Spraying contractors among our customers treat fields that tractors cannot enter, and are asking for a machine of the 40 litre class.
We want to offer them a crop-spraying quadcopter drone.

1. It carries 40 litres of spray (40 kg) and must refuse to take off with more.
2. Empty mass with battery: 48.4 kg at most.
3. It runs on 66.6 V, 30 Ah packs, which our customers' chargers serve. Hovering and spraying with a full tank may draw 13,300 W. A six-minute sortie must leave a quarter of the charge.
4. Each rotor station must bear 440 N of lift.
5. It sprays at least 10 litres a minute. The pilot sets droplet size in flight, and flow stops cleanly when switched off.
6. One person readies and folds it without tools. Folded, it fits 1,000 x 1,250 mm and 1,080 mm high; with rotors turning, a 3.1 m square pad.
7. Battery changes and refills need no tools. The filling mouth is at least 150 mm wide.
8. It stands on a 10 degree slope with a full or empty tank, and survives a level landing at three times its weight.
9. It lives with crop chemicals, dust, rain, sun and rinsing with a hose.
10. A damaged arm can be exchanged in the field with hand tools.
11. We expect to sell 400 a year, at a middle price: cost matters, but so does a season without breakdowns.
12. We have a general light-engineering shop with machining, sheet metal, tube work, welding, bonding and electronics assembly. Outside suppliers cover mouldings in plastic and rubber, castings, forgings, extrusions, carbon parts, finishing, motors and avionics.

---

## What 40 litres does to the loads

I size for 54.7 kg empty, my estimate with wiring, although the brief asks for 48.4 kg. A full hover then needs 94.7 x 9.81 / 4 = 232 N a rotor. The structure must take 440 N at each.

- Arm root: 440 N x 590 mm = 260 N m about the fold pin.
- Landing at three times weight: 94.7 x 9.81 x 3 / 4 = 697 N a foot.
- Spray: 10 l/min over four outlets is 2.5 l/min each.

## Choices that fix the layout

| Question | Chosen | Alternative and why it loses |
|---|---|---|
| Propeller | 1,220 mm, rotors 1,470 x 1,516 mm apart | 1,425 mm, with the same 250 mm between tips, would just fill the pad and cut hover power by about 14%. The arm grows by 130 mm and no longer hangs clear of the ground; raising the body by as much puts the cap at 1,100 mm, over the limit. |
| Arm fold | Down | Sideways: the pins are 790 mm apart and each arm 670 mm long, so two arms overlap and need two levels. Up: lift opens the joint, and a latch 64 mm from the pin carries 4 kN. |
| Tank | Dropped between two rails | Slung under a closed plate: the aircraft must be lifted off it, and the filler moves to the side. |
| Battery | Upright behind the tank | On top it covers the filler; below it takes the place of sump and pumps. |
| Spray | Spinning discs | Pressure nozzles tie droplet size to flow. A disc's speed sets it separately. |

The liquid's moment, 40 kg x about 60 mm, offsets some two thirds of the battery's, 14.7 kg x 236 mm. With the rest taken as balanced, the centre of gravity lies about 11 mm behind the middle when full and 63 mm when empty.

## An arm that lift holds shut

The pin lies 28 mm under the tube's axis. Lift presses the faces of sleeve and root together above it, so the latch bears only the arm's weight: 4 kg at 0.5 m is 20 N m, or about 300 N at the catch, and 900 N in a landing at three times weight.

With the face pressure about 50 mm above the pin, 260 N m puts 5.2 kN on the pin. In 8 mm stainless, in double shear, that is 5,200 / 100 = 52 MPa. Bending governs, though: with the load at the middle of each bush and cheek, 2,600 N x 13 mm / 50 mm³ = 680 MPa, and annealed 303 yields near 240 MPa. The pin must be thicker and of stronger steel. The carbon tube is 50 x 46 mm. At the sleeve's mouth it sees 440 x 500 / 3,480 = 63 MPa, against some 300 MPa for even a quasi-isotropic layup.

Each root is clamped between upper and lower decks. The couple there is 440 x 698 / 72.5 = 4.2 kN, on two 6 mm dowels: 2,100 / (6 x 2.5) = 141 MPa of bearing in the deck, if screw friction is ignored. 5052-H32 yields near 190 MPa, so after the pin this is the tightest place I have found on the arm's load path.

Folded, the tube snaps into a cradle on the landing gear, and its lamp hangs 24 mm above the floor.

## Rotors: a margin at peak, none in continuous running

The ideal hover power at 232 N on a 1.17 m² disc is 2.1 kW. I allow 49 A an arm, or 3.3 kW. The direct-drive motor is rated 2.3 kW continuous and 6.5 kW peak, so it runs over its continuous rating until part of the load is sprayed off. The controller draws 49 A against its 60 A rating. The lower of two 6002 bearings takes the 440 N of lift, against a static rating near 2.8 kN.

The pods are rolled 4 degrees round their tubes. A change in lift then also gives a sideways force, which adds to the rotor's drag torque for yaw.

## Spray from tank to disc

Two pumps rated 8 l/min, one for the front pair and one for the rear, each need to give 5. At 12,000 rpm a 76 mm disc needs 0.042 kg/s x 0.038² x 1,257 = 0.076 N m, against 0.09 rated.

Discs hang on folding rods under the motors. Nylon washers under disc springs hold the rod's hinge: 0.2 x 2,000 N x 9 mm x 2 faces = 7.2 N m, against at most 2.2 N m from a 0.56 kg rod.

The drip valve is the hose fitting on each feed collar. On the arm it would leave over half a metre of hose below it to drain. It opens at 0.2 bar; a tank full to the brim stands 0.73 m above it, which is 0.07 bar.

The tank stands on four 50 kg weighing modules, which bar an overloaded take-off; a landing at three times weight would put 25 kg ones over a third above their rating. The tank holds 58 litres to the brim. The left seats are slots, because a rotomoulded tank varies and grows with heat. The mouth is 200 mm wide, and its four-start cap opens in 42 degrees.

## Pieces and how 400 a year are made

| Pieces | Material | Process and what it asks |
|---|---|---|
| Rails, end beams, divider, battery guides, controller saddles | 6063-T6 | Extruded: constant sections, then cut and drilled |
| Arm roots, hinge sleeves, motor mounts | 6061-T6 | Slices of extrusion, then bored or milled |
| Decks, box lids, seat strips | 5052-H32 | Laser and brake: one thickness a piece |
| Levers, propeller hubs, rod forks, leg brackets, feed collars | 6061-T6 | Milled from flat stock |
| Necks, bow plugs | 6061-T6 | Turned |
| Hinge, latch and seat pins | Stainless 303 | Turned |
| Skids, cross bows | 6061-T6 | Tube bent in T4 temper, then aged |
| Tank | HDPE | Rotomoulded: 3.2 mm wall, generous radii |
| Covers, pump housing | ASA | Vacuum formed: draft, cheap tools |
| Cap and liner | PP | Injection moulded |
| Clips, cradles | PA6-GF30 | Injection moulded |
| Board boxes; lamps; shrouds and discs | PC-ABS; PC; acetal | Injection moulded |
| Rod knuckles; outlet manifold | PA6; acetal | Turned and milled from bar |

Blow moulding would make a faster tank, but 400 a year do not repay its tool. Carbon tubes, motors, controllers, blades, pumps, battery, socket, weighing modules and avionics are bought.

## 200 amps through folding joints

The pack gives 199 A in a full hover. Its plug drops onto a floating 250 A socket. Four 25 mm² leads, two for each pole, feed a power board in a sealed box; pairs of 10 mm² leads run through the hinges to plugs inside the tubes. Loops give slack for the fold, and trim lines the slots they pass. Clear 8 mm hoses run outside, along rails and arms.

## Building and servicing it

Rails, divider, decks, beams and roots come first, with dowel holes reamed together. Landing gear, boxes and socket follow. Arms, rods and tank are built aside, then fitted. Covers, propellers, cap and battery go on last.

To change an arm, remove the latch and hinge pins, part the plugs in the tube and release the hose. The battery lifts out once its sprung plunger is pulled. To fold, raise the rod, fold the blades, lift the latch and lower the arm.

## Verdict against the brief

| Need | Verdict |
|---|---|
| 40 litres, overload barred | Capacity met; the interlock and the weighing modules' resolution are to be tested |
| 48.4 kg empty | **Missed**: about 54.7 kg estimated |
| 13,300 W | 66.6 V x 199 A = 13.3 kW, no margin, so the mass of the changes below takes it over: **missed**; to be tested |
| Sortie | 199 A for 6 min is 20 Ah, leaving a third; to be tested with the draw |
| 440 N a station | **Missed**: the hinge pin fails in bending, at 680 MPa. Tube and deck pass by hand sums; roots and bonds are to be load tested |
| Spray | Pump ratings suffice; the disc motor has only 0.014 N m left for its shaft seal's drag, which is to be worked out; if it is more, the motor must be stronger. Flow, droplets and clean stop are to be tested |
| Folded size | Met: about 880 x 1,110 x 970 mm |
| Pad | Met: about 2,700 x 2,720 mm |
| Folding, battery and refill without tools | Met; mouth 200 mm |
| 10 degree slope | Met: tips at about 16 degrees when empty, (277 - 63) / 722 |
| Landing | 697 N x 127 mm / 1,331 mm³ = 67 MPa at the leg's top, where 6061-T6 yields near 275 MPa. The full tank puts 45.2 x 3 / 4 = 34 kg on each weighing module, rated for 50 kg, which leaves 16 kg for uneven sharing; to be drop tested |
| Chemicals, dust, rain, sun, rinsing | To be tested |
| Arm exchange | Met with hand tools: 2 and 2.5 mm hex keys free the pins |
| Middle price, a season without breakdowns | Not costed, and wear and fatigue life not shown; all to be worked out before release |

The model has some weak spots. Four rotors leave no reserve if one fails. The flight controller must therefore take off only with a geofence set and keep the aircraft inside it, with nobody in it or as near to it as the aircraft can carry after such a failure. The latch has no second catch. A landing on one foot is not covered. Away from the lead passages, deck edges are bare and need careful deburring.

None of the following is in the model below yet, and its release waits for all of it:

1. Motors whose continuous rating covers a full hover, lest one overheat and the aircraft fall: 3.3 kW, and more for the mass that these changes add. The draw, then over 13,300 W, is to be worked out again.
2. The geofence lock on take-off, and the distance that people must keep from the fence: how far the aircraft can carry after a rotor fails is to be worked out.
3. A second, self-closing catch on each latch, so that no arm drops with its rotor turning.
4. Legs worked out for a landing on one foot, which could tip it.
5. A thicker hinge pin of stronger steel, worked out for bending at 440 N of lift.
6. A question to the buyer: may it weigh 54.7 kg and draw 13.3 kW, plus what these changes add to both?

design.py (build123d, millimetres) builds the pieces and their assembly, and ends with product, the parts list, where each made piece names the folder of its shop programs. Its other words: bodies: what moves as one, the first standing still; joins: how the copies of a body hold; joints: a tree, each at 0 in the pose drawn; stops: copies that meet at the end of a range; followers: pushed along until they touch; springs: their two ends; order: each copy with the way it comes from, and how far; show: about six seconds of the product at work; limbs: a latch, tab or flap that bends as part of its piece; carries: the load of its use; yearly: how many are made in a year; spec: the ratings, loads, sizes and flows of such a product; drives: what moves each axis; tools: tool points with their payload; balances: it walks, flies, swims or balances; harnesses: wires and cables with their ends, holds and runs, cut to length. Part 1 of 5:

FILE: design.py
"""Crop-spraying quadcopter, 40 litres: four folding arms, four drop rods with spinning-disc atomizers."""
import itertools
import math
from collections import namedtuple
from functools import cache

from build123d import *


UP, DOWN, RIGHT, LEFT, FORE, AFT = (0, 0, 1), (0, 0, -1), (1, 0, 0), (-1, 0, 0), (0, 1, 0), (0, -1, 0)
BOTH, HANDS = (1, -1), {1: "right", -1: "left"}
PITCH = {3: 0.5, 4: 0.7, 5: 0.8, 6: 1.0, 8: 1.25, 9.73: 0.907, 10: 1.0, 20: 1.5}  # ISO 261, fine from M10 on; 9.73 is G1/8 of ISO 228
Bore = namedtuple("Bore", "at way d depth thread blind fit", defaults=(0, False, False))  # thread: its tapped length
Tab = namedtuple("Tab", "at way width leg angle")  # a flange: where its bend begins; a positive angle folds up


def sin(degrees):
    return math.sin(math.radians(degrees))


def cos(degrees):
    return math.cos(math.radians(degrees))


def tan(degrees):
    return math.tan(math.radians(degrees))


# ---- Skeleton. The nose is at +y; heights on the body count from the plane of the arms.
ARM_Z = 722
HINGE_X, HINGE_Y, ARM_SWEEP = 270, 395, 38
CORNERS = {"front right": (1, 1), "rear right": (1, -1), "rear left": (-1, -1), "front left": (-1, 1)}
ARM_REACH, POD_ROLL, ARM_FOLD = 590, 4, 90
ROD_DROP, ROD_LEAN = 76, 4
PROP_HEADINGS = (-105, -52, 126, 112)
TUBE_D, TUBE_BORE, TUBE_FROM, TUBE_TO = 50, 46, 18, 648

# ---- Centre frame
FRAME_TOP, FRAME_BOTTOM = 30, -40
FRAME_H, FRAME_MID = FRAME_TOP - FRAME_BOTTOM, (FRAME_TOP + FRAME_BOTTOM) / 2
RAIL_X, RAIL_W, RAIL_WEB, RAIL_FLANGE = 203, 30, 2.5, 5
RAIL_IN, RAIL_OUT = RAIL_X - RAIL_W / 2, RAIL_X + RAIL_W / 2
BEAM_Y, BEAM_HALF, BEAM_SCREW_X = 313, 155, (72, 130)
DIVIDER_Y, DIVIDER_W, DIVIDER_WALL, DIVIDER_PORT_D = -163, 20, 2, 10
SPACER = (5.3, 8)  # keeps a through bolt from crushing a hollow section
WEB_ROWS = (FRAME_MID + 17, FRAME_MID - 17)
UPPER_SCREW_Y, LOWER_SCREW_Y = (273, 292), (226, 292)
DOWEL, RAIL_TOP_DOWELS, RAIL_FOOT_DOWELS = (6, 12), [(s * 8, sum(UPPER_SCREW_Y) / 2) for s in BOTH], [(0, 252), (0, 272)]  # they bear the decks' shear
DECK_T, DECK_BEND = 2.5, 2.5
DECK_EDGE = BEAM_Y - RAIL_W / 2
LOWER_DECK = [(172, DECK_EDGE, 6), (RAIL_IN, 282, 6), (RAIL_IN, 214, 4), (RAIL_OUT, 214, 4), (RAIL_OUT, 287, 1.5),
              (226, 287, 1.5), (226, 335, 6), (206, 389, 6), (117, 456, 10)]
UPPER_DECK = [(172, DECK_EDGE, 6), (RAIL_IN, 282, 6), (RAIL_IN, 264, 4), (RAIL_OUT, 264, 4), (RAIL_OUT, 345, 6),
              (203, 387, 6)]
TAIL_DECK_TIP, NOSE_DECK_TIP = (118, 451, 10), (110, 474, 10)
DECK_POSTS = [(s * 95, 440) for s in BOTH]
DECK_WINDOW_Y, DECK_WINDOW, NOSE_WINDOWS, NOSE_WINDOW_D = 392, (80, 30, 8), [(s * 138, 412) for s in BOTH], 26
TRIM_T, TRIM_REACH = 1.2, 3.5  # lines the edges that power leads pass
NOSE_PASSES = [(s * 108, 372) for s in BOTH]
TAB_W, TAB_END, SIDE_SCREW, FACET_SCREW_Z = 20, 9, (301, -20), 12
TAIL_SCREW_Z = 15  # a second side screw keeps the tail cover from tipping
CLINCH_NUTS = {3: (4.2, 6.3, 1.5), 4: (5.4, 7.9, 2)}  # self-clinching nuts: hole, body, height
GUIDE_X, GUIDE_WEB, GUIDE_FOOT, GUIDE_TONGUE, GUIDE_SCREW_X = 136, 3, (17, 6), (7, 24.4), 146
GUIDE_TAPER, GUIDE_NOSE = (5, 15), (2.5, 7)  # lead-in of the tongue's flanks and nose: deep, long
GUIDE_ROWS = (FRAME_MID + 26, FRAME_MID - 26)
GUIDE_ACCESS = 7.5  # the screws pass one wall of the hollow beams and bear on the other

# ---- Sealed boxes for the hub board at the nose and the power board at the tail. z runs down from the lower deck
BOX_SIZE, BOX_R, BOX_WALL, BOX_DRAFT, BOX_GASKET, BOX_SQUEEZE = (172, 104), 8, 2.5, 1, (5, 3), 1
BOARD_Y, BOARD_SIZE, BOARD_T, BOARD_R, BOARD_HOLE = 374, (112, 92), 1.6, 2, 3.2
BOARD_POSTS = [(x * 28, y * 40) for x in BOTH for y in BOTH]
HUB_GAP, BOARD_GAP, POSTS_H, GUARD_T, GUARD_LEG, SEALING_WASHER = 12, 6, 36, 1.5, 8, (3, 7, 0.5)
GUARD_Z, GUARD_SIZE = BOX_WALL + POSTS_H + BOARD_T, [size + 3 for size in BOX_SIZE]
BOX_H = GUARD_Z - BOX_GASKET[1] + BOX_SQUEEZE
GUARD_TABS = [Tab((0, s * GUARD_SIZE[1] / 2), (0, s), GUARD_SIZE[0], GUARD_LEG, 90) for s in BOTH]
GLAND_D, GLAND_THREAD, GLAND_FLATS, GLAND_H, GLAND_NUT = 20, 9, 25, 27, (26, 6)  # EN 62444, M20 x 1.5
GLAND_Z, GLAND_ROWS, GLAND_BORES = 19, (30, 0, -30), {"Power gland": 11.5, "Loom gland": 8.2, "Cable gland": 5.3}
LEAD_Y, LEAD_PITCH, LEAD_HOLE, LEAD_GROMMET = DECK_WINDOW_Y - BOARD_Y, 18, 7.5, (14, 9)
LEAD_X, LEAD_NETS = [(n - 1.5) * LEAD_PITCH for n in range(4)], ("VBAT", "VBAT", "GND", "GND")

# ---- Covers, each drawn as if at the nose
COVER_WALL, COVER_EDGE, COVER_DRAFT, COVER_BACK, COVER_BOW, COVER_PLAN_Z = 2, 9, 3, 286, 420, -70
DEEP_SHEET, SHALLOW_SHEET = 3.7, 3.5  # forming thins them to the wall
COVER_FLANK = [(218, 396), (238, 335), (238, COVER_BACK)]
Cover = namedtuple("Cover", "rim apex cheek roofs")
TAIL = Cover(-70, 484, (128, 465), [[(0, 300, 92), (100, 300, 92), (0, 460, 72)], [(115, 320, 90), (232, 330, 42), (120, 455, 72)]])
NOSE = Cover(-62, 506, (120, 489), [[(0, 390, 126), (100, 390, 126), (0, 495, 92)], [(0, 320, 134), (100, 320, 134), (0, 390, 126)],
                                    [(70, 390, 126), (232, 330, 54), (114, 485, 88)]])
HORN_X, HORN_Y, HORN_TOP, HORN_R, HORN_DRAFT, HORN_FOOT = 145, 393, 152, 18, 10, 52
ROOT_GAP, NOTCH_R, PLUG_NOTCH, RADAR_HOLES, RADAR_HOLE_Z = 3, 22, (156, 352, 24), (-42, 0, 42), -24

# ---- Tank, cap and pump housing. The tank is filled with 40 litres, and holds 58 to the brim.
TANK_WALL, TANK_TOP, TANK_SEAT, TANK_HALF, TANK_REAR, TANK_FRONT = 3.2, 166, 62, 212, -168, 314
TANK_CORNER, TANK_CROWN, TANK_UNDER, TANK_DENT, TANK_BLEND = 58, 30, 14, (85, 120, 8), 4
TANK_SEAM = (1.6, 0.5)  # the bead where the mould parts: wide, high
WAIST_HALF, WAIST_REAR, WAIST_FRONT, WAIST_END, TANK_ROUND = 178, -146, 262, -105, 36
BAND_HALF, BAND_REAR, BAND_FRONT, BAND_TOP, BAND_END, BAND_DRAFT = 138, -96, 232, -172, -222, 3
SUMP_Y, SUMP_HALF, SUMP_Z, OUTLET_D = 92, 55, -275, 21
CAP_X, CAP_Y, NECK_D = 62, 97, 228
CAP_Z, CAP_BORE, CAP_WALL, CAP_SKIRT, CAP_RING, CAP_RISE, CAP_WELL, CAP_BAR, CAP_LUGS, CAP_TURN = 228, 244, 3, 27, 92, 17, -14, 26, 6, -42
THREAD_D, THREAD_LEAD, THREAD_STARTS, THREAD_Z, THREAD_FLANK, THREAD_CREST, THREAD_ARC = 242, 30, 4, 204, 15, 7, 76  # buttress
CLAW_BORE, CLAW_ARC, CLAW_AT, CLAW_PLAY = 232, 22, 90 + CAP_TURN, 0.1  # the four lengths of the cap's thread; shut, one heads CLAW_AT from x
LINER_WALL, LINER_H = 2, 10  # the thread is on a liner welded into the skirt, as no core unscrews
CAP_GASKET, CAP_SQUEEZE, GASKET_PINCH, MOUTH_D = (204, 214, 5), 1.3, 0.4, 200
NECK_TOP, CAP_OPENS = CAP_Z - CAP_GASKET[2] + CAP_SQUEEZE, 360 / THREAD_STARTS - CLAW_AT
VENT_D, VENT_BORE = 9, 5
OUTLET_GASKET, OUTLET_GAP = (20.5, 44, 3), 2.4
HOUSING_WALL, HOUSING_RIM, HOUSING_KNEE, HOUSING_FLOOR, HOUSING_ROUND = 2, -180, -258, -385, 30
HOUSING_FRONT, HOUSING_REAR, HOUSING_SOLE = 288, -102, (112, 28, 172)
RIM_NOTCH = Bore((70, HOUSING_FRONT, HOUSING_RIM - 10), AFT, 32, 2 * HOUSING_WALL)
INSERT_Y, INSERT_Z, INSERT_D, INSERT_L, INSERT_FLANGE = (-30, 170), -196, 10, 12, (14, 1)  # heat-set in closed pockets of the wall
INSERT_PASS = 6.5  # the holes over the inserts are wide, for the tank's shrinkage
PUMP_Z, PUMP_SPIGOT, PUMP_BLOCK, PUMP_HEAD, PUMP_SCREW, PUMP_OUTLET = -315, 16, 66, 30, 28, (16, 46)
PUMP_SEAL, SEAL_GROOVE, SEAL_AT = (13, 2), 2.7, -5  # O-ring, ISO 3601 groove
MANIFOLD_D, MANIFOLD_L, MANIFOLD_FLATS, MANIFOLD_LEAD_IN = 54, 74, 46, 0.8
MANIFOLD_Z, FILTER_GRIP, FILTER_GASKET, FILTER_GAP, FILTER_WINDOW = SUMP_Z - OUTLET_GAP, (30, 38), (20.5, 30, 2), 1.6, 60
DRAINS, DRAIN_D, RADAR_X, RADAR_WINDOW = [(x * 70, y) for x in BOTH for y in (48, 148)], 8, 62, 40
METER_Z, METER_SIZE, METER_PORT_X, TEES = -222, (96, 36, 60), 22, [(-27, 52), (-9, 72)]
STRIP_T, STRIP_W, STRIP_PAD, STRIP_LEG, STRIP_SCREW = 2.5, 17, (32, 30), 19, (70, 16)
SEAT_PIN, SEAT_GROOVE, SEAT_STUD, SEAT_LOCK = (12, 18), (8, 7, 12.5), (5, 10), (6.4, 10)  # a screw lies free in the pin's groove and keeps the tank down
CELL_Y, CELL_SIZE, CELL_SCREWS = (228, -118), (RAIL_W, 64, TANK_SEAT - STRIP_T - FRAME_TOP), 24
CELL_SOCKET, CELL_SLIDE = (12.5, 20), 5.5  # the left sockets are slots, as the tank's width strays and grows with heat
STRIP_X, STRIP_Y, STRIP_HALF = WAIST_HALF + INSERT_FLANGE[1] + 2 * STRIP_T, sum(CELL_Y) / 2, (CELL_Y[0] - CELL_Y[1] + STRIP_PAD[1]) / 2
STRIP_PINS, STRIP_TAB = [(RAIL_X - STRIP_X, y - STRIP_Y) for y in CELL_Y], Tab((0, 0), (-1, 0), 2 * STRIP_HALF, STRIP_LEG, -90)

# ---- Battery
BATTERY_Y, BATTERY_W, BATTERY_D, BATTERY_TOP, BATTERY_BOTTOM, BATTERY_LID = -235.5, 270, 115, 110, -236, 58
BATTERY_GROOVE, BATTERY_PLUG, PLUG_LEAD_IN = 25, (90, 16, 18), 2.5
PLUNGER_D, PLUNGER_THREAD, PLUNGER_PIN, PLUNGER_TRAVEL, PLUNGER_Z = 10, 17, 5, 5, 16  # latches the battery
PLUNGER_HEXAGON, PLUNGER_KNOB = (13, 6), (21, 20)
SOCKET_Y, SOCKET_SIZE, SOCKET_EAR, SOCKET_WELL, CONTACT_X, CONTACT = -321, (120, 38, 36.5), 5, 19, 24, (30, 3, 16)
GROMMET_LIP, SOCKET_GROMMET, WIDE_WASHER = 1.5, 13, (5.3, 15, 1.2)  # the socket floats 1.2 each way on two grommets
SOCKET_Z, SIGNAL_PIN, SIGNAL_PINS = FRAME_TOP + DECK_T + GROMMET_LIP, (1.5, 10), [(x, 0) for x in (-4, 0, 4)]
TERMINAL_BAY, TERMINAL_Y, TERMINAL_Z, BAY_LID, LUG_T = (86, 24, 31), -29, 19, 2, 1.5  # behind the socket

# ---- Landing gear
LEG_D, LEG_WALL, LEG_BEND, LEG_SPLAY, LEG_TOP = 32, 2, 64, 11, (216, 262, -52)
LEG_THIGH, LEG_KNEE, SKID_RISE, SKID_RUN = 340, 18, 30, 170
SPIGOT_D, SPIGOT_L, SPIGOT_BORE, SPIGOT_BOLT = 27.7, 40, 18, 24
BRACKET_W, BRACKET_T, BRACKET_BOLT_Y, BRACKET_UNDER = 44, 12, 12, 24
BOW_D, BOW_WALL, BOW_BEND, BOW_Z, BOW_SHOULDER, BOW_NOSE, BOW_REACH, BOW_RISE = 20, 1.5, 40, -335, 135, 62, 252, 11
BOW_LEG_X = LEG_TOP[0] + (LEG_TOP[2] - BOW_Z) * tan(LEG_SPLAY)
PLUG_D, PLUG_HEAD_D, PLUG_L, PLUG_HEAD, PLUG_SET = 16.7, 22, 22, 11, 22  # PLUG_SET: from the leg's axis to the bow's end
LEG_SPACER, LEG_SPACER_PROUD = 30, 0.6
SLEEVE_D, SLEEVE_L, WRAP_FROM, WRAP_UP = 50, 150, 29, 15
CRADLE_H, CRADLE_WALL, CRADLE_SEAT, CRADLE_BOLTS, CRADLE_BASE = 26, 3, 6, (182, 214), (168, 229)
CRADLE_NUT, CRADLE_SPACER, CRADLE_SPACER_PROUD = BOW_D / 2 + CRADLE_WALL, (4.3, 7, 18), 0.26
CRADLE_JAW = [(-74, 17.5, 12), (9.9, 17.5, 3), (15, 21.6, 2), (2, 36, 1.5), (-15, 44, 20)]  # in the arm's plan, from the fold pin
CRADLE_FINGER = [(33, 26.8, 6), (41.5, 21.5, 3), (49, 25, 1.5)]  # a spring finger on each jaw; the lips stand 44 apart and free the arm at 30 N
CRADLE_RIBS = [((-10, 16), (-30, 46)), ((-60, 16), (-36, 46)), ((-71, 12), (-104, 46))]
CRADLE_SLOT, CRADLE_SLOT_AT, CRADLE_SLOT_PITCH = (22, 4.5), (-62, 42), 9

# ---- Arm hinge. x runs out along the arm from the fold pin. Thrust shuts the stop faces; the latch bears the arm's weight.
ROOT_W, ROOT_FROM, HINGE_FACE, HINGE_PIN_Z, HINGE_PIN_D = 58, -125, 12, -28, 8
ROOT_ROOM, ROOT_CHANNEL, ROOT_SLOT_X, ROOT_SLOT, ROOT_RELIEF = (46, -20, 21), (30, -24), -94, (40, 22, 10), -16
ROOT_TOP_SCREWS, ROOT_FOOT_SCREWS, ROOT_FOOT_Y = (-116, -100, -84), (-116, -88), 22
ROOT_TOP_DOWELS, ROOT_FOOT_DOWELS = [(-108, s * 8) for s in BOTH], [(-102, s * ROOT_FOOT_Y) for s in BOTH]
LUG_W, LUG_TOP, LUG_FROM = 18, 42, -10
LATCH_AT, LATCH_PIN_D, LATCH_LIFT = (-3, 36), 6, 12
LEVER_W, LEVER_FROM, LEVER_TO, LEVER_ROOF, LEVER_GAP = 30, -24, 84, 44.5, 0.2
CATCH_AT, CATCH_D, CATCH_L, CATCH_PLAY, TOOTH_TOP, TOOTH_ROUND = (73, 36.5), 6, 55, 0.15, 41.5, 1.5  # over the pivot, so the arm's weight draws it shut
SPRING_X, SPRING_D, SPRING_WIRE, SPRING_FREE, SPRING_FLOOR, SPRING_POCKET = -17, 8, 1.2, 25.5, 25, 9
SPRING_L = LEVER_ROOF + 1 - SPRING_FLOOR
SLEEVE_TO, SLEEVE_FLATS, SLEEVE_WAY, SLEEVE_SEAT, KEEL_W, KEEL_TO, TONGUE_R = 90, 59, 38, 50.3, 29.8, 62, 9
BUNG_BORE, BUNG_TO = 13, 30  # a slit bung in the sleeve grips the arm's leads and keeps their plugs dry
KEY_PAD = 14  # a flat rib on each side carries the thread of the tube's key screw
BUSH = (8, 10, 12)  # ISO 3547 wrapped bush
HOSE_CLIP_X, ROD_CLIP_X, CLIP_W, CLIP_WALL, CLIP_SLIT, CLIP_LUG, CLIP_SCREW = 100, 277, 9, 3, 2, 4.5, 33.5
CLIP_GRIP = CLIP_SLIT + 2 * CLIP_LUG
HOSE_D, HOSE_EYE, ROD_CLIP_EYE = 8, (33, 0), (0, -32)
ROD_CLIP_LIPS = 21

# ---- Motor pod. The origin is where the rotor's axis meets the tube's.
MOUNT_FROM, MOUNT_TO, MOUNT_R, MOUNT_TOP, MOUNT_DECK, MOUNT_EAR, MOUNT_SLIT = -34, 28, 29, 36, (82, 5), (32, -40), 2
MOTOR_SCREWS = [(x * 20, y * 35) for x in BOTH for y in BOTH]
MOTOR_D, MOTOR_BASE_D, BELL_FROM, BELL_TO, BELL_BOSS, BELL_VENTS = 120, 100, 10, 53, (50, 70), 18
STATOR_D, STATOR_BORE, STATOR_Z, STATOR_H, STATOR_SLOTS, MAGNETS = 111, 76, 17, 22, 36, 42
BEARING, BEARING_Z = (15, 32, 9), (5, 37)  # 6002
HUB_SCREWS = [(x * 10, y * 10) for x in BOTH for y in BOTH]
HUB_W, HUB_T, HUB_SPACER, HUB_PLATE_T, HUB_PILOT = 34, 7, 36, 5, 10
BLADE_BOLT = (8, 25)  # its shoulder ends 1 short of the hub's underside, so the lock nut sets the blade's friction
BLADE_PIVOT, BLADE_ROOT, BLADE_ROOT_R, BLADE_WASHER, BLADE_FOLD = 38, 12, 16, (8.4, 28, 1), 100
HUB_Z, HUB_H = MOUNT_TOP + BELL_BOSS[1], HUB_T + BLADE_ROOT + 2 * BLADE_WASHER[2]
BLADE_Z = HUB_Z + HUB_T + BLADE_WASHER[2] + BLADE_ROOT / 2
BLADE_ROWS = [(20, 15, -15, 0, 10, 0), (48, 22, -32, 11, 10, 0), (90, 30, -60, 19, 9, 1), (150, 32, -66, 18, 8, 2),
              (240, 30, -58, 15, 7, 1), (340, 26, -48, 12, 6, -1), (440, 21, -38, 10, 4.5, -4), (525, 12, -31, 8, 3.5, -8),
              (572, -6, -27, 7, 2, -13)]  # station, leading edge, trailing edge, twist, thickness, rise
BLADE_RIBS, BLADE_RIB = 6, (0.06, 0.008, 0.06)  # on its back: pitch and width as shares of the girth, height as a share of the thickness
ESC_FROM, ESC_TO, ESC_NOSE, ESC_TOP, ESC_FIN_TOP, ESC_EAR, ESC_BOSS = -215, -84, -64, 56, 63, (20, 25), (-134, 22)
ESC_COVER, ESC_COVER_SCREWS = (-150, -92, 19, 4), [(x, y * 15.5) for x in (-144, -128) for y in BOTH]  # from, to, half width, thickness
PHASE_X, PHASE_Z, PHASE_PITCH, PHASE_BAY = -114, 36, 11, (-122, 17)  # the motor's terminals under that cover
PHASE_WINDOW, PHASE_LEAD_Z, PHASE_LEAD_D, MOTOR_LEAD_PITCH = (16, 32, 47), 39, 6.2, 6.5  # the leads' way out: half width, floor, roof
PHASE_SEAL_L, PHASE_SEAL_PITCH, PHASE_SEAL_SQUEEZE = 6, 7.5, 0.5  # a slit seal shuts that way against spray
BAY_GASKET, BAY_REBATE = (2, 1.5), 1  # wide and thick; it lies in a rebate under the cover
SADDLE_FROM, SADDLE_TO, SADDLE_WALL, SADDLE_LUG, SADDLE_CUT = -168, -100, 2.5, (35, 9, 19), 36
SADDLE_SCREWS = [(x, y * 30.5) for x in (SADDLE_FROM + 8, SADDLE_TO - 8) for y in BOTH]
LAMP_X, LAMP_D, LAMP_PLUG, LAMP_WALL, LAMP_SCREW, LAMP_WAY = TUBE_TO - ARM_REACH, 55, 14, 2.5, 7, 14
LAMP_BOARD_D, LAMP_BOARD_HOLE, LAMP_BOARD_SCREWS, LENS_H, LENS_WALL = 42, 2.4, [(s * 15, 0) for s in BOTH], 20, 2
OUTLET_X, OUTLET_TURN, GROMMET_D, AERIAL_D, AERIAL_L, AERIAL_STUD = 36, 50, 9, 11, 130, (8, 10)

# ---- Drop rod and atomizer. The origin is the rod's pivot.
FORK_W, FORK_GAP, FORK_R, FORK_FLOOR, FORK_FROM, FORK_TO, FORK_TAB = 36, 25.2, 15, 19, -46, 28, (-74, 25, 33)
FORK_SCREWS = [(x, y * 9) for x in (-27, 21) for y in BOTH]
FORK_TOP, FORK_SEAT, UNION_SCREW, UNION_OFFSET = MOUNT_EAR[1] + ROD_DROP, 8, (-62, 29), 15
PIVOT_WASHER, PIVOT_SPRING = (6.4, 26, 1.6), (6.2, 12.5, 2.2)  # disc springs keep the nylon washers pressed
WASHER, LARGE_WASHER = (6.4, 12, 1.6), (6.4, 18, 1.6)  # ISO 7089 and ISO 7093, M6
KNUCKLE_D, KNUCKLE_TONGUE, KNUCKLE_R, KNUCKLE_SHOULDER, KNUCKLE_END, COLLAR = 36, 22, 18, -20, -94, (48, -58, -86)
COLLAR_GROOVE = (45, -79, -82)
UPPER_ROD, LOWER_ROD = (22, 20, -50, -320), (19.7, 17, -285, -405)  # outside, bore, from, to
ROD_ENTRY, ROD_ENTRY_D, ROD_SCREW_Z = -86, 7, -66
NECK_FROM, ATOMIZER_D, ATOMIZER_TOP, ATOMIZER_END, ATOMIZER_SPIGOT = -385, 45, -416, -444, (38, 9)
FEED_T, FEED_PORT, FEED_NOSE, FEED_WELL, FEED_WAY = 14, 31, 9, 8, 4
FEED_DROP, SHAFT_SEAL = 12, (6, 16, 7)  # the liquid falls on the disc beside the sealed shaft
VALVE_H = 33  # the drip valve stands on the feed collar, so that no hose hangs below it
FEED_SCREWS = [(0, s * 16) for s in BOTH]
SHROUD_Z, SHROUD_TOP_D, SHROUD_D, SHROUD_H, SHROUD_WALL = ATOMIZER_END - FEED_T, 68, 88, 14, 2
DISC_Z, DISC_D, DISC_T, DISC_HUB, DISC_RIBS, SPINDLE_D, SPINDLE_FLAT = -476, 76, 2, (10, 9), 24, 6, 2.4

# ---- Avionics on the nose deck: middle, size
MODULES = {"Flight controller": ((0, 440), (73, 47, 18)), "RTK receiver": ((52, 368), (44, 50, 16)),
           "Radio": ((0, 368), (48, 50, 22)), "Power module": ((-52, 368), (40, 50, 18))}
MODULE_SOCKETS = {"controller": ("Flight controller", (-4, -14), "JST GH 10", (13.8, 4.2)),
                  "motors": ("Flight controller", (20, -14), "JST GH 7", (10, 4.2)), "rtk": ("RTK receiver", (0, 20), "JST GH 4", (6.3, 4.2)),
                  "radio": ("Radio", (0, 20), "JST GH 6", (8.8, 4.2)), "module in": ("Power module", (0, -19), "XT30", (10.2, 5.2)),
                  "module out": ("Power module", (0, 19), "JST XH 2", (7.4, 5.8)),
                  **{f"{use} {hand}": (module, (side * 11, -19), "SMA", None) for use, module in (("gnss", "RTK receiver"), ("aerial", "Radio"))
                     for side, hand in HANDS.items()}}  # on the lids: module, place, plug, mouth
MODULE_EAR, SOCKET_H, GNSS_POST, GNSS_SIZE = (5, 2), 6, 50, (27, 56)
TIE_MOUNT, TIE_FLOOR, RAIL_TIES = (10, 15, 6.5), 2, {"rail rear": -200, "rail waist": -72, "rail middle": 55, "rail front": 200}
DECK_TIES = {"": ((146, 334), (-1, 2)), " loop": ((164, 394), (1, 0))}
TIE_MOUNTS = {**{half + name: ((x, s * y, FRAME_BOTTOM - DECK_T), DOWN, (u, s * v, 0)) for half, s in zip(("nose", "tail"), BOTH) for name, ((x, y), (u, v)) in DECK_TIES.items()},
              **{name: ((RAIL_X, y, FRAME_BOTTOM), DOWN, FORE) for name, y in RAIL_TIES.items()},
              "hose front": ((RAIL_OUT, 220, -26), RIGHT, UP), "hose middle": ((RAIL_OUT, -90, -12), RIGHT, AFT),
              "hose rear": ((RAIL_OUT, -205, -8), RIGHT, AFT)}  # on the right side: seat, the way it faces, the way of the bundle
CAMERA_Y, CAMERA_SIZE, CAMERA_DROP, CAMERA_EARS = 449, (100, 36, 36), 40, 58

# ---- Electrics
PACK_VOLTS, ARM_AMPS, PHASE_AMPS, PUMP_AMPS, AUX_AMPS, DISC_AMPS = 66.6, 49, 60, 1.35, 0.5, 2.2  # hovering and spraying with a full tank
PACK_AMPS = 4 * ARM_AMPS + 2 * PUMP_AMPS + AUX_AMPS
STUD_X, STUD_PITCH, STUD_W, STUD_H = 44, 16, 10, 6.5  # the power board's M5 terminals, a pair behind each power gland
STUD_ROWS, POLES = {"rear": (GLAND_ROWS[0], 1), "front": (GLAND_ROWS[1], -1)}, {"GND": 1, "VBAT": -1}  # by arm: row, and the side of its minus
STUDS = {(side, arm, net): (f"J{n}", side * STUD_X, row + minus * POLES[net] * STUD_PITCH / 2)
         for n, (side, (arm, (row, minus)), net) in enumerate(itertools.product(BOTH, STUD_ROWS.items(), POLES), 5)}
CAN, SENSOR, PUMP_FEEDS = ["CANH", "CANL", "GND"], ["SENSORS", "CAN2H", "CAN2L", "GND"], ["PUMP1", "GND", "GND", "PUMP2"]
THROTTLES = [f"ESC{k + 1}" for k in range(4)]
HUB_PLUGS = {"J1": (-1, GLAND_ROWS[0], ["+12V", "GND"]),
             "J2": (1, GLAND_ROWS[0], ["AVIONICS", "AVIONICS", "CANH", "CANL", "VIDEO+", "VIDEO-", "GND", "GND", *THROTTLES, "CAN2H", "CAN2L"]),
             "J3": (1, GLAND_ROWS[1], [THROTTLES[0], *CAN, THROTTLES[1], *CAN, *SENSOR]),
             "J4": (-1, GLAND_ROWS[1], [THROTTLES[3], *CAN, THROTTLES[2], *CAN, *SENSOR, *CAN]),
             "J5": (-1, GLAND_ROWS[2], ["CAMERA", "LAMPS", "VIDEO+", "VIDEO-", "GND", "GND"]),
             "J6": (1, GLAND_ROWS[2], [*SENSOR, "PWM1", "PWM2"])}  # side, place along the edge, nets

# ---- Holes
ROOT_HOLES = [*[Bore((x, 0, FRAME_TOP), DOWN, 5, 9.5, 9.5) for x in ROOT_TOP_SCREWS],
              *[Bore((x, s * ROOT_FOOT_Y, FRAME_BOTTOM), UP, 5, 14, 11, True) for x in ROOT_FOOT_SCREWS for s in BOTH],
              *[Bore((x, y, FRAME_TOP), DOWN, DOWEL[0], 11, fit=True) for x, y in ROOT_TOP_DOWELS],
              *[Bore((x, y, FRAME_BOTTOM), UP, DOWEL[0], 11, 0, True, True) for x, y in ROOT_FOOT_DOWELS],
              Bore((0, -ROOT_W / 2, HINGE_PIN_Z), FORE, HINGE_PIN_D, ROOT_W, fit=True),
              Bore((LATCH_AT[0], -LUG_W / 2, LATCH_AT[1]), FORE, LATCH_PIN_D, LUG_W, fit=True)]
SLEEVE_SCREWS = [*[Bore((42, s * SLEEVE_FLATS / 2, 0), (0, -s, 0), 4, 5, 5) for s in BOTH],
                 *[Bore((x, 0, HINGE_PIN_Z - TONGUE_R), UP, 4, 12.5, 12.5) for x in (36, 54)]]
SLEEVE_HOLES = [*SLEEVE_SCREWS, Bore((0, -KEEL_W / 2, HINGE_PIN_Z), FORE, BUSH[1], KEEL_W, fit=True)]
LEVER_HOLES = [Bore((x, -LEVER_W / 2, z), FORE, d, LEVER_W, fit=True) for (x, z), d in ((LATCH_AT, LATCH_PIN_D), (CATCH_AT, CATCH_D))]
MOUNT_CLAMPS = [Bore((x, -MOUNT_EAR[0] / 2, -33), FORE, 5.5, MOUNT_EAR[0] / 2) for x in (-15, 9)]
MOUNT_KEYS = [Bore((16, s * SLEEVE_FLATS / 2, 0), (0, -s, 0), 4, 5, 5) for s in BOTH]
MOUNT_TAPS = [Bore((h.at[0], MOUNT_SLIT / 2, h.at[2]), FORE, 5, 15, 15) for h in MOUNT_CLAMPS]
MOUNT_HOLES = [*MOUNT_CLAMPS, *MOUNT_KEYS, *MOUNT_TAPS,
               *[Bore((x, y, MOUNT_TOP), DOWN, 4.5, MOUNT_DECK[1]) for x, y in MOTOR_SCREWS],
               *[Bore((x, y, MOUNT_EAR[1]), UP, 4, 12, 9.5, True) for x, y in FORK_SCREWS]]
SADDLE_HOLES = [Bore((x, y, SADDLE_LUG[2]), DOWN, 3, 10, 10) for x, y in SADDLE_SCREWS]
HUB_HOLES = [*[Bore((x, y, HUB_H), DOWN, 4.5, HUB_H) for x, y in HUB_SCREWS], Bore((0, 0, HUB_H), DOWN, HUB_PILOT, HUB_H, fit=True),
             *[Bore((s * BLADE_PIVOT, 0, HUB_T), DOWN, BLADE_BOLT[0] + 0.1, HUB_T) for s in BOTH]]
HUB_PLATE_HOLES = [Bore((*h.at[:2], HUB_PLATE_T), DOWN, h.d, HUB_PLATE_T) for h in HUB_HOLES]
LAMP_HOLES = [Bore((s * TUBE_BORE / 2, 0, -LAMP_SCREW), (-s, 0, 0), 1.7, 8.5) for s in BOTH]
FORK_HOLES = [Bore((0, -FORK_W / 2, 0), FORE, 6.2, FORK_W), Bore((UNION_SCREW[0], -FORK_W / 2, UNION_SCREW[1]), FORE, 4, 8, 8),
              *[Bore((x, y, FORK_TOP), DOWN, 4.5, FORK_SEAT) for x, y in FORK_SCREWS]]
ROD_INLET = Bore((0, COLLAR[0] / 2 + 4, ROD_ENTRY + (COLLAR[0] / 2 + 4) * tan(30)), (0, -cos(30), -sin(30)), ROD_ENTRY_D, 27)
ROD_KEY = Bore((0, -COLLAR[0] / 2, ROD_SCREW_Z), FORE, 4, 13.5, 13.5)
KNUCKLE_HOLES = [Bore((0, -KNUCKLE_TONGUE / 2, 0), FORE, 6.2, KNUCKLE_TONGUE), ROD_KEY, ROD_INLET]
NECK_HOLES = [Bore((0, s * ATOMIZER_D / 2, ATOMIZER_TOP + 4.5), (0, -s, 0), 3.4, 4) for s in BOTH]
FEED_HOLES = [Bore((0, 0, FEED_T), DOWN, FEED_WELL, FEED_T), *[Bore((x, y, FEED_T), DOWN, 3.4, FEED_T) for x, y in FEED_SCREWS],
              Bore((FEED_DROP, 0, 0), UP, 4.5, FEED_WAY + 2.5, blind=True), Bore((FEED_PORT + FEED_NOSE, 0, FEED_WAY), LEFT, 5, FEED_PORT + FEED_NOSE - FEED_DROP, 6, True)]
SEAL_SEAT = Bore((0, 0, FEED_T), DOWN, *SHAFT_SEAL[1:])  # DIN 3760
FEED_INLET = Bore((FEED_PORT, 0, FEED_T), DOWN, 9.73, 9, 7, True)  # G1/8
MANIFOLD_HOLES = [Bore((-MANIFOLD_FLATS / 2, 0, PUMP_Z - MANIFOLD_Z), RIGHT, PUMP_SPIGOT, MANIFOLD_FLATS, fit=True),
                  *[Bore((s * MANIFOLD_FLATS / 2, 0, PUMP_Z - MANIFOLD_Z + e * PUMP_SCREW), (-s, 0, 0), 4, 10.5, 9, True) for s in BOTH for e in BOTH]]
MANIFOLD_WELLS = [Bore((0, 0, z), way, 20, MANIFOLD_L / 2 + 1, 18, True) for z, way in ((0, DOWN), (-MANIFOLD_L, UP))]  # for the strainer and the filter plug
BEAM_HOLES = [*[Bore((s * x, 0, z), way, 5, RAIL_FLANGE, RAIL_FLANGE) for x in BEAM_SCREW_X for s in BOTH
                for z, way in ((FRAME_TOP, DOWN), (FRAME_BOTTOM, UP))],
              *[Bore((s * GUIDE_SCREW_X, RAIL_W / 2, z), AFT, d, deep) for d, deep in ((4.5, RAIL_W), (GUIDE_ACCESS, 2 * RAIL_WEB))
                for s in BOTH for z in GUIDE_ROWS]]
DIVIDER_HOLES = [Bore((s * GUIDE_SCREW_X, DIVIDER_W / 2, z), AFT, d, deep) for d, deep in ((4.5, DIVIDER_W), (GUIDE_ACCESS, 2 * DIVIDER_WALL))
                 for s in BOTH for z in GUIDE_ROWS]
DIVIDER_PORTS = [Bore((s * RAIL_IN, 0, z), (-s, 0, 0), 5, 20, 17) for s in BOTH for z in WEB_ROWS]
BAY = DIVIDER_Y - DIVIDER_W / 2 + DECK_EDGE
GUIDE_HOLES = [Bore((GUIDE_SCREW_X, s * BAY / 2, z), (0, -s, 0), 4, GUIDE_FOOT[1], GUIDE_FOOT[1]) for s in BOTH for z in GUIDE_ROWS]
PLUNGER_HOLE = Bore((GUIDE_X + GUIDE_WEB, 0, PLUNGER_Z), LEFT, PLUNGER_D, *[GUIDE_WEB + GUIDE_TONGUE[0]] * 2)
LEG_WAY = Vector(sin(LEG_SPLAY), 0, -cos(LEG_SPLAY))
LEG_SIDE = Vector(cos(LEG_SPLAY), 0, sin(LEG_SPLAY))
BRACKET_FACE = RAIL_OUT + BRACKET_T - LEG_TOP[0]
BRACKET_BOLTS = [Bore((BRACKET_FACE, s * BRACKET_BOLT_Y, z - LEG_TOP[2]), LEFT, 5.5, BRACKET_T) for s in BOTH for z in WEB_ROWS]
SPIGOT_HOLES = [Bore(tuple(LEG_WAY * SPIGOT_L), tuple(-LEG_WAY), SPIGOT_BORE, SPIGOT_L - 4, blind=True),
                Bore(tuple(LEG_WAY * SPIGOT_BOLT - Vector(0, SPIGOT_D / 2, 0)), FORE, 5.5, SPIGOT_D)]
PLUG_HOLE = Bore(tuple(Vector(PLUG_SET, 0, 0) - LEG_SIDE * (LEG_D / 2)), tuple(-LEG_SIDE), 5, 12, 9.5, True)


# ======== Features that many pieces share
def outline(corners):
    """A sketch through corners (x, y) or (x, y, radius)."""
    if sum(a[0] * b[1] - a[1] * b[0] for a, b in zip(corners, [*corners[1:], corners[0]])) < 0:
        corners = corners[::-1]
    with BuildSketch() as sketch:
        Polygon(*[c[:2] for c in corners], align=None)
        for x, y, radius in [c for c in corners if len(c) == 3]:
            fillet(sketch.vertices().sort_by_distance((x, y, 0))[0], radius)
    return sketch.sketch


def symmetric(half):
    """The corners of a right half, followed by those of the left."""
    return [*half, *[(-c[0], *c[1:]) for c in half[::-1]]]


def span(x0, x1, y0, y1, radius=0):
    return outline([(x, y, radius) if radius else (x, y) for x, y in ((x0, y0), (x1, y0), (x1, y1), (x0, y1))])


def slab(sketch, start, end, plane=Plane.XY, mode=Mode.ADD):
    extrude(plane.offset(start) * sketch, amount=end - start, dir=plane.z_dir, mode=mode)


def spun(profile, at=Location(), mode=Mode.ADD):
    """Revolves corners (radius, z) about the z axis of a place."""
    revolve(at * (Plane.XZ * outline(profile)), Axis.Z.located(at), mode=mode)


def peg(d, start, way, length, mode=Mode.ADD):
    add(Solid.make_cylinder(d / 2, length, Plane(start, z_dir=way)), mode=mode)


def drill(holes):
    tools = []
    for hole in holes:
        core = hole.d - PITCH[hole.d] if hole.thread else hole.d
        tip = core / 2 / tan(59) if hole.blind else 0
        step = [(hole.d / 2, hole.thread), (core / 2, hole.thread)] if 0 < hole.thread < hole.depth else []
        profile = [(0, -0.5), (hole.d / 2, -0.5), *step, ((core if step else hole.d) / 2, hole.depth), (0, hole.depth + tip)]
        section = Face(Wire.make_polygon([(r * cos(20), r * sin(20), z) for r, z in profile]))
        tools.append(Plane(hole.at, z_dir=hole.way) * Solid.revolve(section, 360, Axis.Z))
    add(tools, mode=Mode.SUBTRACT)


def drafted(sketch, height, draft=1, mode=Mode.ADD):
    """Extrudes to both sides of the parting plane, with draft."""
    for face in sketch.faces():
        half = Solid.extrude_taper(face, (0, 0, height / 2), draft)
        add([half, half.mirror(Plane.XY)], mode=mode)


def flange(tab, thickness, radius):
    """Bends a tab from a plate that lies on z = 0."""
    way, turn = math.copysign(1, tab.angle), abs(tab.angle)
    centre = Vector(0, thickness + radius if way > 0 else -radius)
    inner, outer = [[centre + Vector(sin(a), -way * cos(a)) * r for a in (0, turn / 2, turn)] for r in (radius, radius + thickness)]
    leg = Vector(cos(turn), way * sin(turn)) * tab.leg
    with BuildSketch() as section:
        with BuildLine():
            ThreePointArc(*inner)
            Polyline(inner[2], inner[2] + leg, outer[2] + leg, outer[2])
            ThreePointArc(*outer)
            Line(outer[0], inner[0])
        make_face()
    slab(section.sketch, -tab.width / 2, tab.width / 2, Plane(tab.at, x_dir=tab.way, z_dir=(tab.way[1], -tab.way[0], 0)))


def facet(a, b, c):
    """The plane through three points that run anticlockwise, seen from outside."""
    return Plane(a, z_dir=(Vector(b) - Vector(a)).cross(Vector(c) - Vector(a)))


def wall(a, b, z, lean):
    """The plane over the line a to b at height z; it leans in as it rises."""
    out = Vector(a[1] - b[1], b[0] - a[0]).normalized()
    return Plane((*a, z), z_dir=out * cos(lean) + Vector(0, 0, sin(lean)))


def faceted(planes, radius, inset, blank=None):
    """The body behind the planes and their mirror images, with rounded edges, less an even skin."""
    twins = [Plane((-p.origin.X, p.origin.Y, p.origin.Z), z_dir=(-p.z_dir.X, p.z_dir.Y, p.z_dir.Z)) for p in planes if abs(p.z_dir.X) > 1e-6]
    with BuildPart() as body:
        add(blank or Solid.make_box(1200, 1200, 1200, Plane((-600, -600, -600))))
        for plane in planes + twins:
            split(bisect_by=plane.offset(-radius), keep=Keep.BOTTOM)
        offset(amount=radius - inset, kind=Kind.ARC)
    return body.part


def arm_place(sx=1, sy=1):
    return Location((sx * HINGE_X, sy * HINGE_Y, 0), (0, 0, math.degrees(math.atan2(sy * sin(ARM_SWEEP), sx * cos(ARM_SWEEP)))))


def spot(place, *point):
    return (place * Pos(*point)).position


def aim(place, *way):
    return spot(place, *way) - place.position


def under_arm(x, y):
    """A point of the front right arm, in the plan of the body."""
    return tuple(spot(arm_place(), x, y, 0))[:2]


# ======== Centre frame
RAIL_HALF = HINGE_Y - (HINGE_X - RAIL_X) * tan(ARM_SWEEP) - ROOT_W / 2 / cos(ARM_SWEEP) - 0.5
RAIL_BOLTS = [DIVIDER_Y] + [e * (LEG_TOP[1] - s * BRACKET_BOLT_Y) for s in BOTH for e in BOTH]
BEAM_SCREWS = [(s * x, BEAM_Y) for x in BEAM_SCREW_X for s in BOTH]
UPPER_SCREWS = BEAM_SCREWS + symmetric([(RAIL_X, y) for y in UPPER_SCREW_Y])
LOWER_SCREWS = BEAM_SCREWS + symmetric([(RAIL_X, y) for y in LOWER_SCREW_Y])
UPPER_ROOT_SCREWS = symmetric([under_arm(x, 0) for x in ROOT_TOP_SCREWS])
LOWER_ROOT_SCREWS = symmetric([under_arm(x, s * ROOT_FOOT_Y) for x in ROOT_FOOT_SCREWS for s in BOTH])
UPPER_DOWELS, LOWER_DOWELS = [symmetric([under_arm(*p) for p in root] + [(RAIL_X + x, y) for x, y in rail])
                              for root, rail in ((ROOT_TOP_DOWELS, RAIL_TOP_DOWELS), (ROOT_FOOT_DOWELS, RAIL_FOOT_DOWELS))]
MODULE_SCREWS = [(x, y + s * (size[1] / 2 + MODULE_EAR[0])) for name, ((x, y), size) in MODULES.items() if name != "Flight controller" for s in BOTH]


def rail_section():
    with BuildSketch() as section:
        add(span(-RAIL_W / 2, RAIL_W / 2, FRAME_BOTTOM, FRAME_TOP, 1))
        add(span(RAIL_WEB - RAIL_W / 2, RAIL_W / 2 - RAIL_WEB, FRAME_BOTTOM + RAIL_FLANGE, FRAME_TOP - RAIL_FLANGE, 0.5), mode=Mode.SUBTRACT)
    return section.sketch


def spacer_holes(side):
    """A spacer enters through one web and bears on the other: the divider's from outside, the leg brackets' from inside."""
    return [Bore((s * RAIL_W / 2, y, z), (-s, 0, 0), SPACER[1] + 0.1, 2 * RAIL_WEB) for y in RAIL_BOLTS for s in [side if y == DIVIDER_Y else -side] for z in WEB_ROWS]


def rail_holes(side):
    top = [s * y for y in UPPER_SCREW_Y for s in BOTH] + [y + s * CELL_SCREWS for y in CELL_Y for s in BOTH]
    ties = [(at, way, RAIL_FLANGE if way == DOWN else RAIL_WEB) for name, (at, way, _) in TIE_MOUNTS.items() if name.startswith(("rail", "hose"))]
    return [*[Bore((0, y, FRAME_TOP), DOWN, 5, RAIL_FLANGE, RAIL_FLANGE) for y in top],
            *[Bore((0, s * y, FRAME_BOTTOM), UP, 5, RAIL_FLANGE, RAIL_FLANGE) for y in LOWER_SCREW_Y for s in BOTH],
            *[Bore((x, s * y, z), way, DOWEL[0], RAIL_FLANGE, fit=True)
              for dowels, z, way in ((RAIL_TOP_DOWELS, FRAME_TOP, DOWN), (RAIL_FOOT_DOWELS, FRAME_BOTTOM, UP)) for x, y in dowels for s in BOTH],
            *[Bore((side * (x - RAIL_X), y, z), (-side * way[0], 0, -way[2]), 3, deep, deep) for (x, y, z), way, deep in ties],
            *[Bore((side * RAIL_W / 2, y, z), (-side, 0, 0), 5.5, RAIL_W) for y in RAIL_BOLTS for z in WEB_ROWS], *spacer_holes(side)]


def make_rail(side):
    mitre = side * RAIL_W * tan(ARM_SWEEP)
    with BuildPart() as rail:
        slab(rail_section(), -RAIL_HALF - RAIL_W, RAIL_HALF + RAIL_W, Plane.XZ)
        plan = [(RAIL_W, RAIL_HALF + mitre), (-RAIL_W, RAIL_HALF - mitre), (-RAIL_W, mitre - RAIL_HALF), (RAIL_W, -RAIL_HALF - mitre)]
        slab(outline(plan), -FRAME_H, FRAME_H, mode=Mode.INTERSECT)
        drill(rail_holes(side))
    return rail.part


def make_right_rail():
    return make_rail(1)


def make_left_rail():
    return make_rail(-1)


def make_end_beam():
    with BuildPart() as beam:
        slab(rail_section(), -BEAM_HALF, BEAM_HALF, Plane.YZ)
        drill(BEAM_HOLES)
    return beam.part

def divider_section():
    half = DIVIDER_W / 2
    with BuildSketch() as section:
        add(span(-half, half, FRAME_BOTTOM, FRAME_TOP, 1))
        add(span(DIVIDER_WALL - half, half - DIVIDER_WALL, FRAME_BOTTOM + DIVIDER_WALL, FRAME_TOP - DIVIDER_WALL, 1), mode=Mode.SUBTRACT)
        with Locations(*[(0, z) for z in WEB_ROWS]):
            Rectangle(DIVIDER_W, DIVIDER_WALL)
            Circle(DIVIDER_PORT_D / 2)
            Circle((5 - PITCH[5]) / 2, mode=Mode.SUBTRACT)
    return section.sketch


def make_divider():
    with BuildPart() as divider:
        slab(divider_section(), -RAIL_IN, RAIL_IN, Plane.YZ)
        drill(DIVIDER_HOLES + DIVIDER_PORTS)
    return divider.part


def guide_section():
    back, nose, half = GUIDE_X + GUIDE_WEB, GUIDE_X - GUIDE_TONGUE[0], GUIDE_TONGUE[1] / 2
    toe, heel = GUIDE_X + GUIDE_FOOT[0], BAY / 2 - GUIDE_FOOT[1]
    side = [(nose, half, 2), (GUIDE_X, half, 1), (GUIDE_X, BAY / 2, 1), (toe, BAY / 2, 1), (toe, heel, 1), (back, heel, 2)]
    return outline(side + [(x, -y, r) for x, y, r in side[::-1]])


def tongue_taper(side):
    """The lead-in of one flank of the tongue, as (y, z) from clear of its foot up."""
    half, (deep, long) = GUIDE_TONGUE[1] / 2, GUIDE_TAPER
    return [(side * (half + deep), FRAME_TOP - 2 * long), (side * (half - deep), FRAME_TOP)]


NOSE_TAPER = [(GUIDE_X - GUIDE_TONGUE[0], FRAME_TOP - GUIDE_NOSE[1]), (GUIDE_X - GUIDE_TONGUE[0] + GUIDE_NOSE[0], FRAME_TOP)]


def make_battery_guide():
    wedge = lambda foot, top: outline([foot, top, (foot[0], top[1])])
    with BuildPart() as guide:
        slab(guide_section(), FRAME_BOTTOM, FRAME_TOP)
        for side in BOTH:
            slab(wedge(*tongue_taper(side)), 0, GUIDE_X, Plane.YZ, Mode.SUBTRACT)
        slab(wedge(*NOSE_TAPER), -BAY / 2, BAY / 2, Plane.XZ, Mode.SUBTRACT)
        drill([*GUIDE_HOLES, PLUNGER_HOLE])
    return guide.part


def cover_tabs(a, b, share, deck_z, angle, screw_z):
    """The pair of deck tabs that lie against the cover's wall a to b, and the threads in them."""
    out = Vector(a[1] - b[1], b[0] - a[0]).normalized()
    foot = Vector(a) + (Vector(b) - Vector(a)) * share
    centre_z = deck_z + (DECK_T + DECK_BEND if angle > 0 else -DECK_BEND)
    at = foot - out * ((centre_z - COVER_PLAN_Z) * tan(COVER_DRAFT) + (COVER_WALL + DECK_BEND + DECK_T) / cos(COVER_DRAFT))
    mouth = foot - out * ((screw_z - COVER_PLAN_Z) * tan(COVER_DRAFT) + COVER_WALL / cos(COVER_DRAFT))
    way = -wall(a, b, 0, COVER_DRAFT).z_dir
    return ([Tab((s * at.X, at.Y), (s * out.X, out.Y), TAB_W, abs(screw_z - centre_z) + TAB_END, angle) for s in BOTH],
            [Bore((s * mouth.X, mouth.Y, screw_z - deck_z), (s * way.X, way.Y, way.Z), 4, DECK_T, DECK_T) for s in BOTH])


LOWER_Z = FRAME_BOTTOM - DECK_T
SIDE_SHARE = (COVER_FLANK[1][1] - SIDE_SCREW[0]) / (COVER_FLANK[1][1] - COVER_BACK)
(_, SIDE_TAPS), (SIDE_TABS, TAIL_TAPS) = [cover_tabs(*COVER_FLANK[1:], SIDE_SHARE, LOWER_Z, 90 + COVER_DRAFT, z) for z in (SIDE_SCREW[1], TAIL_SCREW_Z)]
FACET_TABS, FACET_TAPS = cover_tabs(NOSE.cheek, COVER_FLANK[0], 0.45, FRAME_TOP, COVER_DRAFT - 90, FACET_SCREW_Z)
LOWER_TAPS = SIDE_TAPS + TAIL_TAPS + [Bore((x, y, 0), UP, 3, DECK_T, DECK_T) for x, y in [
    *[(x, y + BOARD_Y) for x, y in BOARD_POSTS], *symmetric([(CAMERA_EARS, CAMERA_Y), *[at for at, _ in DECK_TIES.values()]])]]
NOSE_TAPS = FACET_TAPS + [Bore((x, y, DECK_T), DOWN, 3, DECK_T, DECK_T) for x, y in MODULE_SCREWS] + [
    Bore((s * HORN_X, HORN_Y, DECK_T), DOWN, 4, DECK_T, DECK_T) for s in BOTH]


def clinch_holes(threads):
    return [Bore(h.at, h.way, CLINCH_NUTS[h.d][0], DECK_T) for h in threads]


def dowel_holes(points):
    return [Bore((x, y, DECK_T), DOWN, DOWEL[0], DECK_T, fit=True) for x, y in points]


def deck_plan(half, screws, tabs=(), window=True, passes=()):
    with BuildSketch() as plan:
        add(outline(symmetric(half)))
        for tab in tabs:
            with Locations(Location(tab.at, math.degrees(math.atan2(tab.way[1], tab.way[0])))):
                Rectangle(12, tab.width, align=(Align.MAX, Align.CENTER))
        with Locations(*screws, *DECK_POSTS):
            Circle(5.5 / 2, mode=Mode.SUBTRACT)
        if window:
            with Locations((0, DECK_WINDOW_Y)):
                RectangleRounded(*DECK_WINDOW, mode=Mode.SUBTRACT)
        if passes:
            with Locations(*passes):
                Circle(NOSE_WINDOW_D / 2, mode=Mode.SUBTRACT)
    return plan.sketch


def lower_deck_plan():
    with BuildSketch() as plan:
        add(deck_plan(LOWER_DECK, LOWER_SCREWS + LOWER_ROOT_SCREWS, SIDE_TABS, passes=NOSE_WINDOWS))
        for side in BOTH:
            add(arm_place(side, 1) * root_slot(), mode=Mode.SUBTRACT)
    return plan.sketch


def tail_deck_plan():
    return deck_plan([*UPPER_DECK, TAIL_DECK_TIP], UPPER_SCREWS + UPPER_ROOT_SCREWS, passes=NOSE_PASSES[:1])


def nose_deck_plan():
    return deck_plan([*UPPER_DECK, NOSE_DECK_TIP], UPPER_SCREWS + UPPER_ROOT_SCREWS, FACET_TABS, False, NOSE_PASSES)


def make_lower_deck():
    with BuildPart() as deck:
        slab(lower_deck_plan(), 0, DECK_T)
        for tab in SIDE_TABS:
            flange(tab, DECK_T, DECK_BEND)
        drill(clinch_holes(LOWER_TAPS) + dowel_holes(LOWER_DOWELS))
    return deck.part


def make_tail_deck():
    with BuildPart() as deck:
        slab(tail_deck_plan(), 0, DECK_T)
        drill(dowel_holes(UPPER_DOWELS))
    return deck.part


def make_nose_deck():
    with BuildPart() as deck:
        slab(nose_deck_plan(), 0, DECK_T)
        for tab in FACET_TABS:
            flange(tab, DECK_T, DECK_BEND)
        drill(clinch_holes(NOSE_TAPS) + dowel_holes(UPPER_DOWELS))
    return deck.part


def box_plan(inset):
    """The box at its rim."""
    x, y = [size / 2 - inset for size in BOX_SIZE]
    return span(-x, x, -y, y, BOX_R - inset)


def box_body(inset):
    with BuildPart() as body:
        extrude(Plane.XY.offset(BOX_H) * box_plan(inset), amount=inset - BOX_H, taper=BOX_DRAFT)
        fillet(body.edges().group_by(Axis.Z)[0], BOX_WALL + 1 - inset)
    return body.part


GLAND_HOLES = {(s, y): Bore((s * (BOX_SIZE[0] / 2 - (BOX_H - GLAND_Z) * tan(BOX_DRAFT)), y, GLAND_Z), (-s * cos(BOX_DRAFT), 0, sin(BOX_DRAFT)), GLAND_D + 0.5, BOX_WALL + 0.5)
               for s in BOTH for y in GLAND_ROWS}


def box_blank():
    with BuildPart() as box:
        add(box_body(0))
        add(box_body(BOX_WALL), mode=Mode.SUBTRACT)
        drill([*[Bore((x, y, 0), UP, 3.4, BOX_WALL) for x, y in BOARD_POSTS], *[Bore((x, LEAD_Y, 0), UP, LEAD_GROMMET[0], BOX_WALL) for x in LEAD_X]])
    return box.part


def make_board_box():
    with BuildPart() as box:
        add(box_blank())
        drill(GLAND_HOLES.values())
    return box.part


def guard_plan():
    with BuildSketch() as plan:
        Rectangle(*GUARD_SIZE)
        with Locations(*BOARD_POSTS):
            Circle(3.4 / 2, mode=Mode.SUBTRACT)
    return plan.sketch


def make_board_guard():
    with BuildPart() as guard:
        slab(guard_plan(), 0, GUARD_T)
        for tab in GUARD_TABS:
            flange(tab, GUARD_T, GUARD_T)
    return guard.part


def board_blank():
    with BuildPart() as board:
        with BuildSketch():
            RectangleRounded(*BOARD_SIZE, BOARD_R)
            with Locations(*BOARD_POSTS):
                Circle(BOARD_HOLE / 2, mode=Mode.SUBTRACT)
        extrude(amount=BOARD_T)
    return board.part


def make_hub_board():
    return board_blank()


def make_power_board():
    with BuildPart() as board:
        add(board_blank())
        with BuildSketch():
            with Locations(*[(x, LEAD_Y) for x in LEAD_X]):
                Circle(LEAD_HOLE / 2)
        extrude(amount=BOARD_T, mode=Mode.SUBTRACT)
        with Locations(*[(x, y, BOARD_T + STUD_H / 2) for _, x, y in STUDS.values()]):
            Box(STUD_W, STUD_W, STUD_H)
    return board.part


# ======== Covers
@cache
def cover_body(nose, inset):
    """A cover as a solid. It runs on past its rim and its open back, as the formed sheet does."""
    cover, sole = NOSE if nose else TAIL, COVER_PLAN_Z - 40
    plan = [cover.cheek, *COVER_FLANK]
    planes = [wall(a, b, COVER_PLAN_Z, COVER_DRAFT) for a, b in zip(plan, plan[1:])] + [facet(*roof) for roof in cover.roofs]
    planes.append(wall((1, COVER_BACK - 60), (0, COVER_BACK - 60), COVER_PLAN_Z, 10))
    foot = COVER_BOW - COVER_EDGE + (COVER_PLAN_Z - sole) * tan(COVER_DRAFT)
    bow = Solid.make_cone(foot, foot - 300 * tan(COVER_DRAFT), 300, Plane((0, cover.apex - COVER_BOW, sole)))
    with BuildPart() as body:
        add(faceted(planes, COVER_EDGE, inset, bow))
        if nose:
            tip = HORN_R - inset / cos(HORN_DRAFT)
            horn = [(0, HORN_FOOT), (tip + (HORN_TOP - HORN_FOOT) * tan(HORN_DRAFT), HORN_FOOT),
                    (tip + inset * tan(HORN_DRAFT), HORN_TOP - inset, 6 - inset), (0, HORN_TOP - inset)]
            for side in BOTH:
                spun(horn, Pos(side * HORN_X, HORN_Y))
                fillet(body.edges(Select.NEW), 6 + inset)
    return body.part


def cover_holes(nose):
    taps = [(h, LOWER_Z) for h in SIDE_TAPS] + ([(h, FRAME_TOP) for h in FACET_TAPS] if nose else [(h, LOWER_Z) for h in TAIL_TAPS])
    return [Bore(tuple(Vector(h.at) + Vector(0, 0, z) - Vector(h.way) * COVER_WALL), h.way, 4.5, COVER_WALL + 0.5) for h, z in taps]


def radar_holes():
    radius = COVER_BOW - (RADAR_HOLE_Z - COVER_PLAN_Z) * tan(COVER_DRAFT)
    return [Bore((x, TAIL.apex - COVER_BOW + math.sqrt(radius ** 2 - x ** 2), RADAR_HOLE_Z), AFT, 3.4, COVER_WALL + 1) for x in RADAR_HOLES]


def root_notch():
    half = ROOT_W / 2 + ROOT_GAP
    return outline(symmetric([(half, COVER_PLAN_Z - 20), (half, FRAME_TOP + ROOT_GAP, NOTCH_R)]))


def plug_notch():
    return outline(symmetric([(BATTERY_W / 2 + 6, COVER_BACK - 20), (BATTERY_W / 2 + 6, DECK_EDGE + 2, 6), (PLUG_NOTCH[0] / 2, DECK_EDGE + 2, 10),
                              (PLUG_NOTCH[0] / 2, *PLUG_NOTCH[1:])]))


def tank_notch():
    return outline(symmetric([(TANK_HALF + 4, COVER_BACK - 70), (TANK_HALF + 4, TANK_FRONT + 4, TANK_CORNER + 4)]))


def make_cover(nose):
    with BuildPart() as cover:
        add(cover_body(nose, 0))
        slab(span(-300, 300, COVER_BACK, 600), (NOSE if nose else TAIL).rim, 200, mode=Mode.INTERSECT)
        add(cover_body(nose, COVER_WALL), mode=Mode.SUBTRACT)
        for side in BOTH:
            slab(root_notch(), -90, 0, Plane(arm_place(side, 1) * Plane.YZ.location), Mode.SUBTRACT)
        slab(tank_notch() if nose else plug_notch(), FRAME_TOP, 200, mode=Mode.SUBTRACT)
        drill(cover_holes(nose) + ([] if nose else radar_holes()))
    return cover.part


def make_nose_cover():
    return make_cover(True)


def make_tail_cover():
    return make_cover(False)
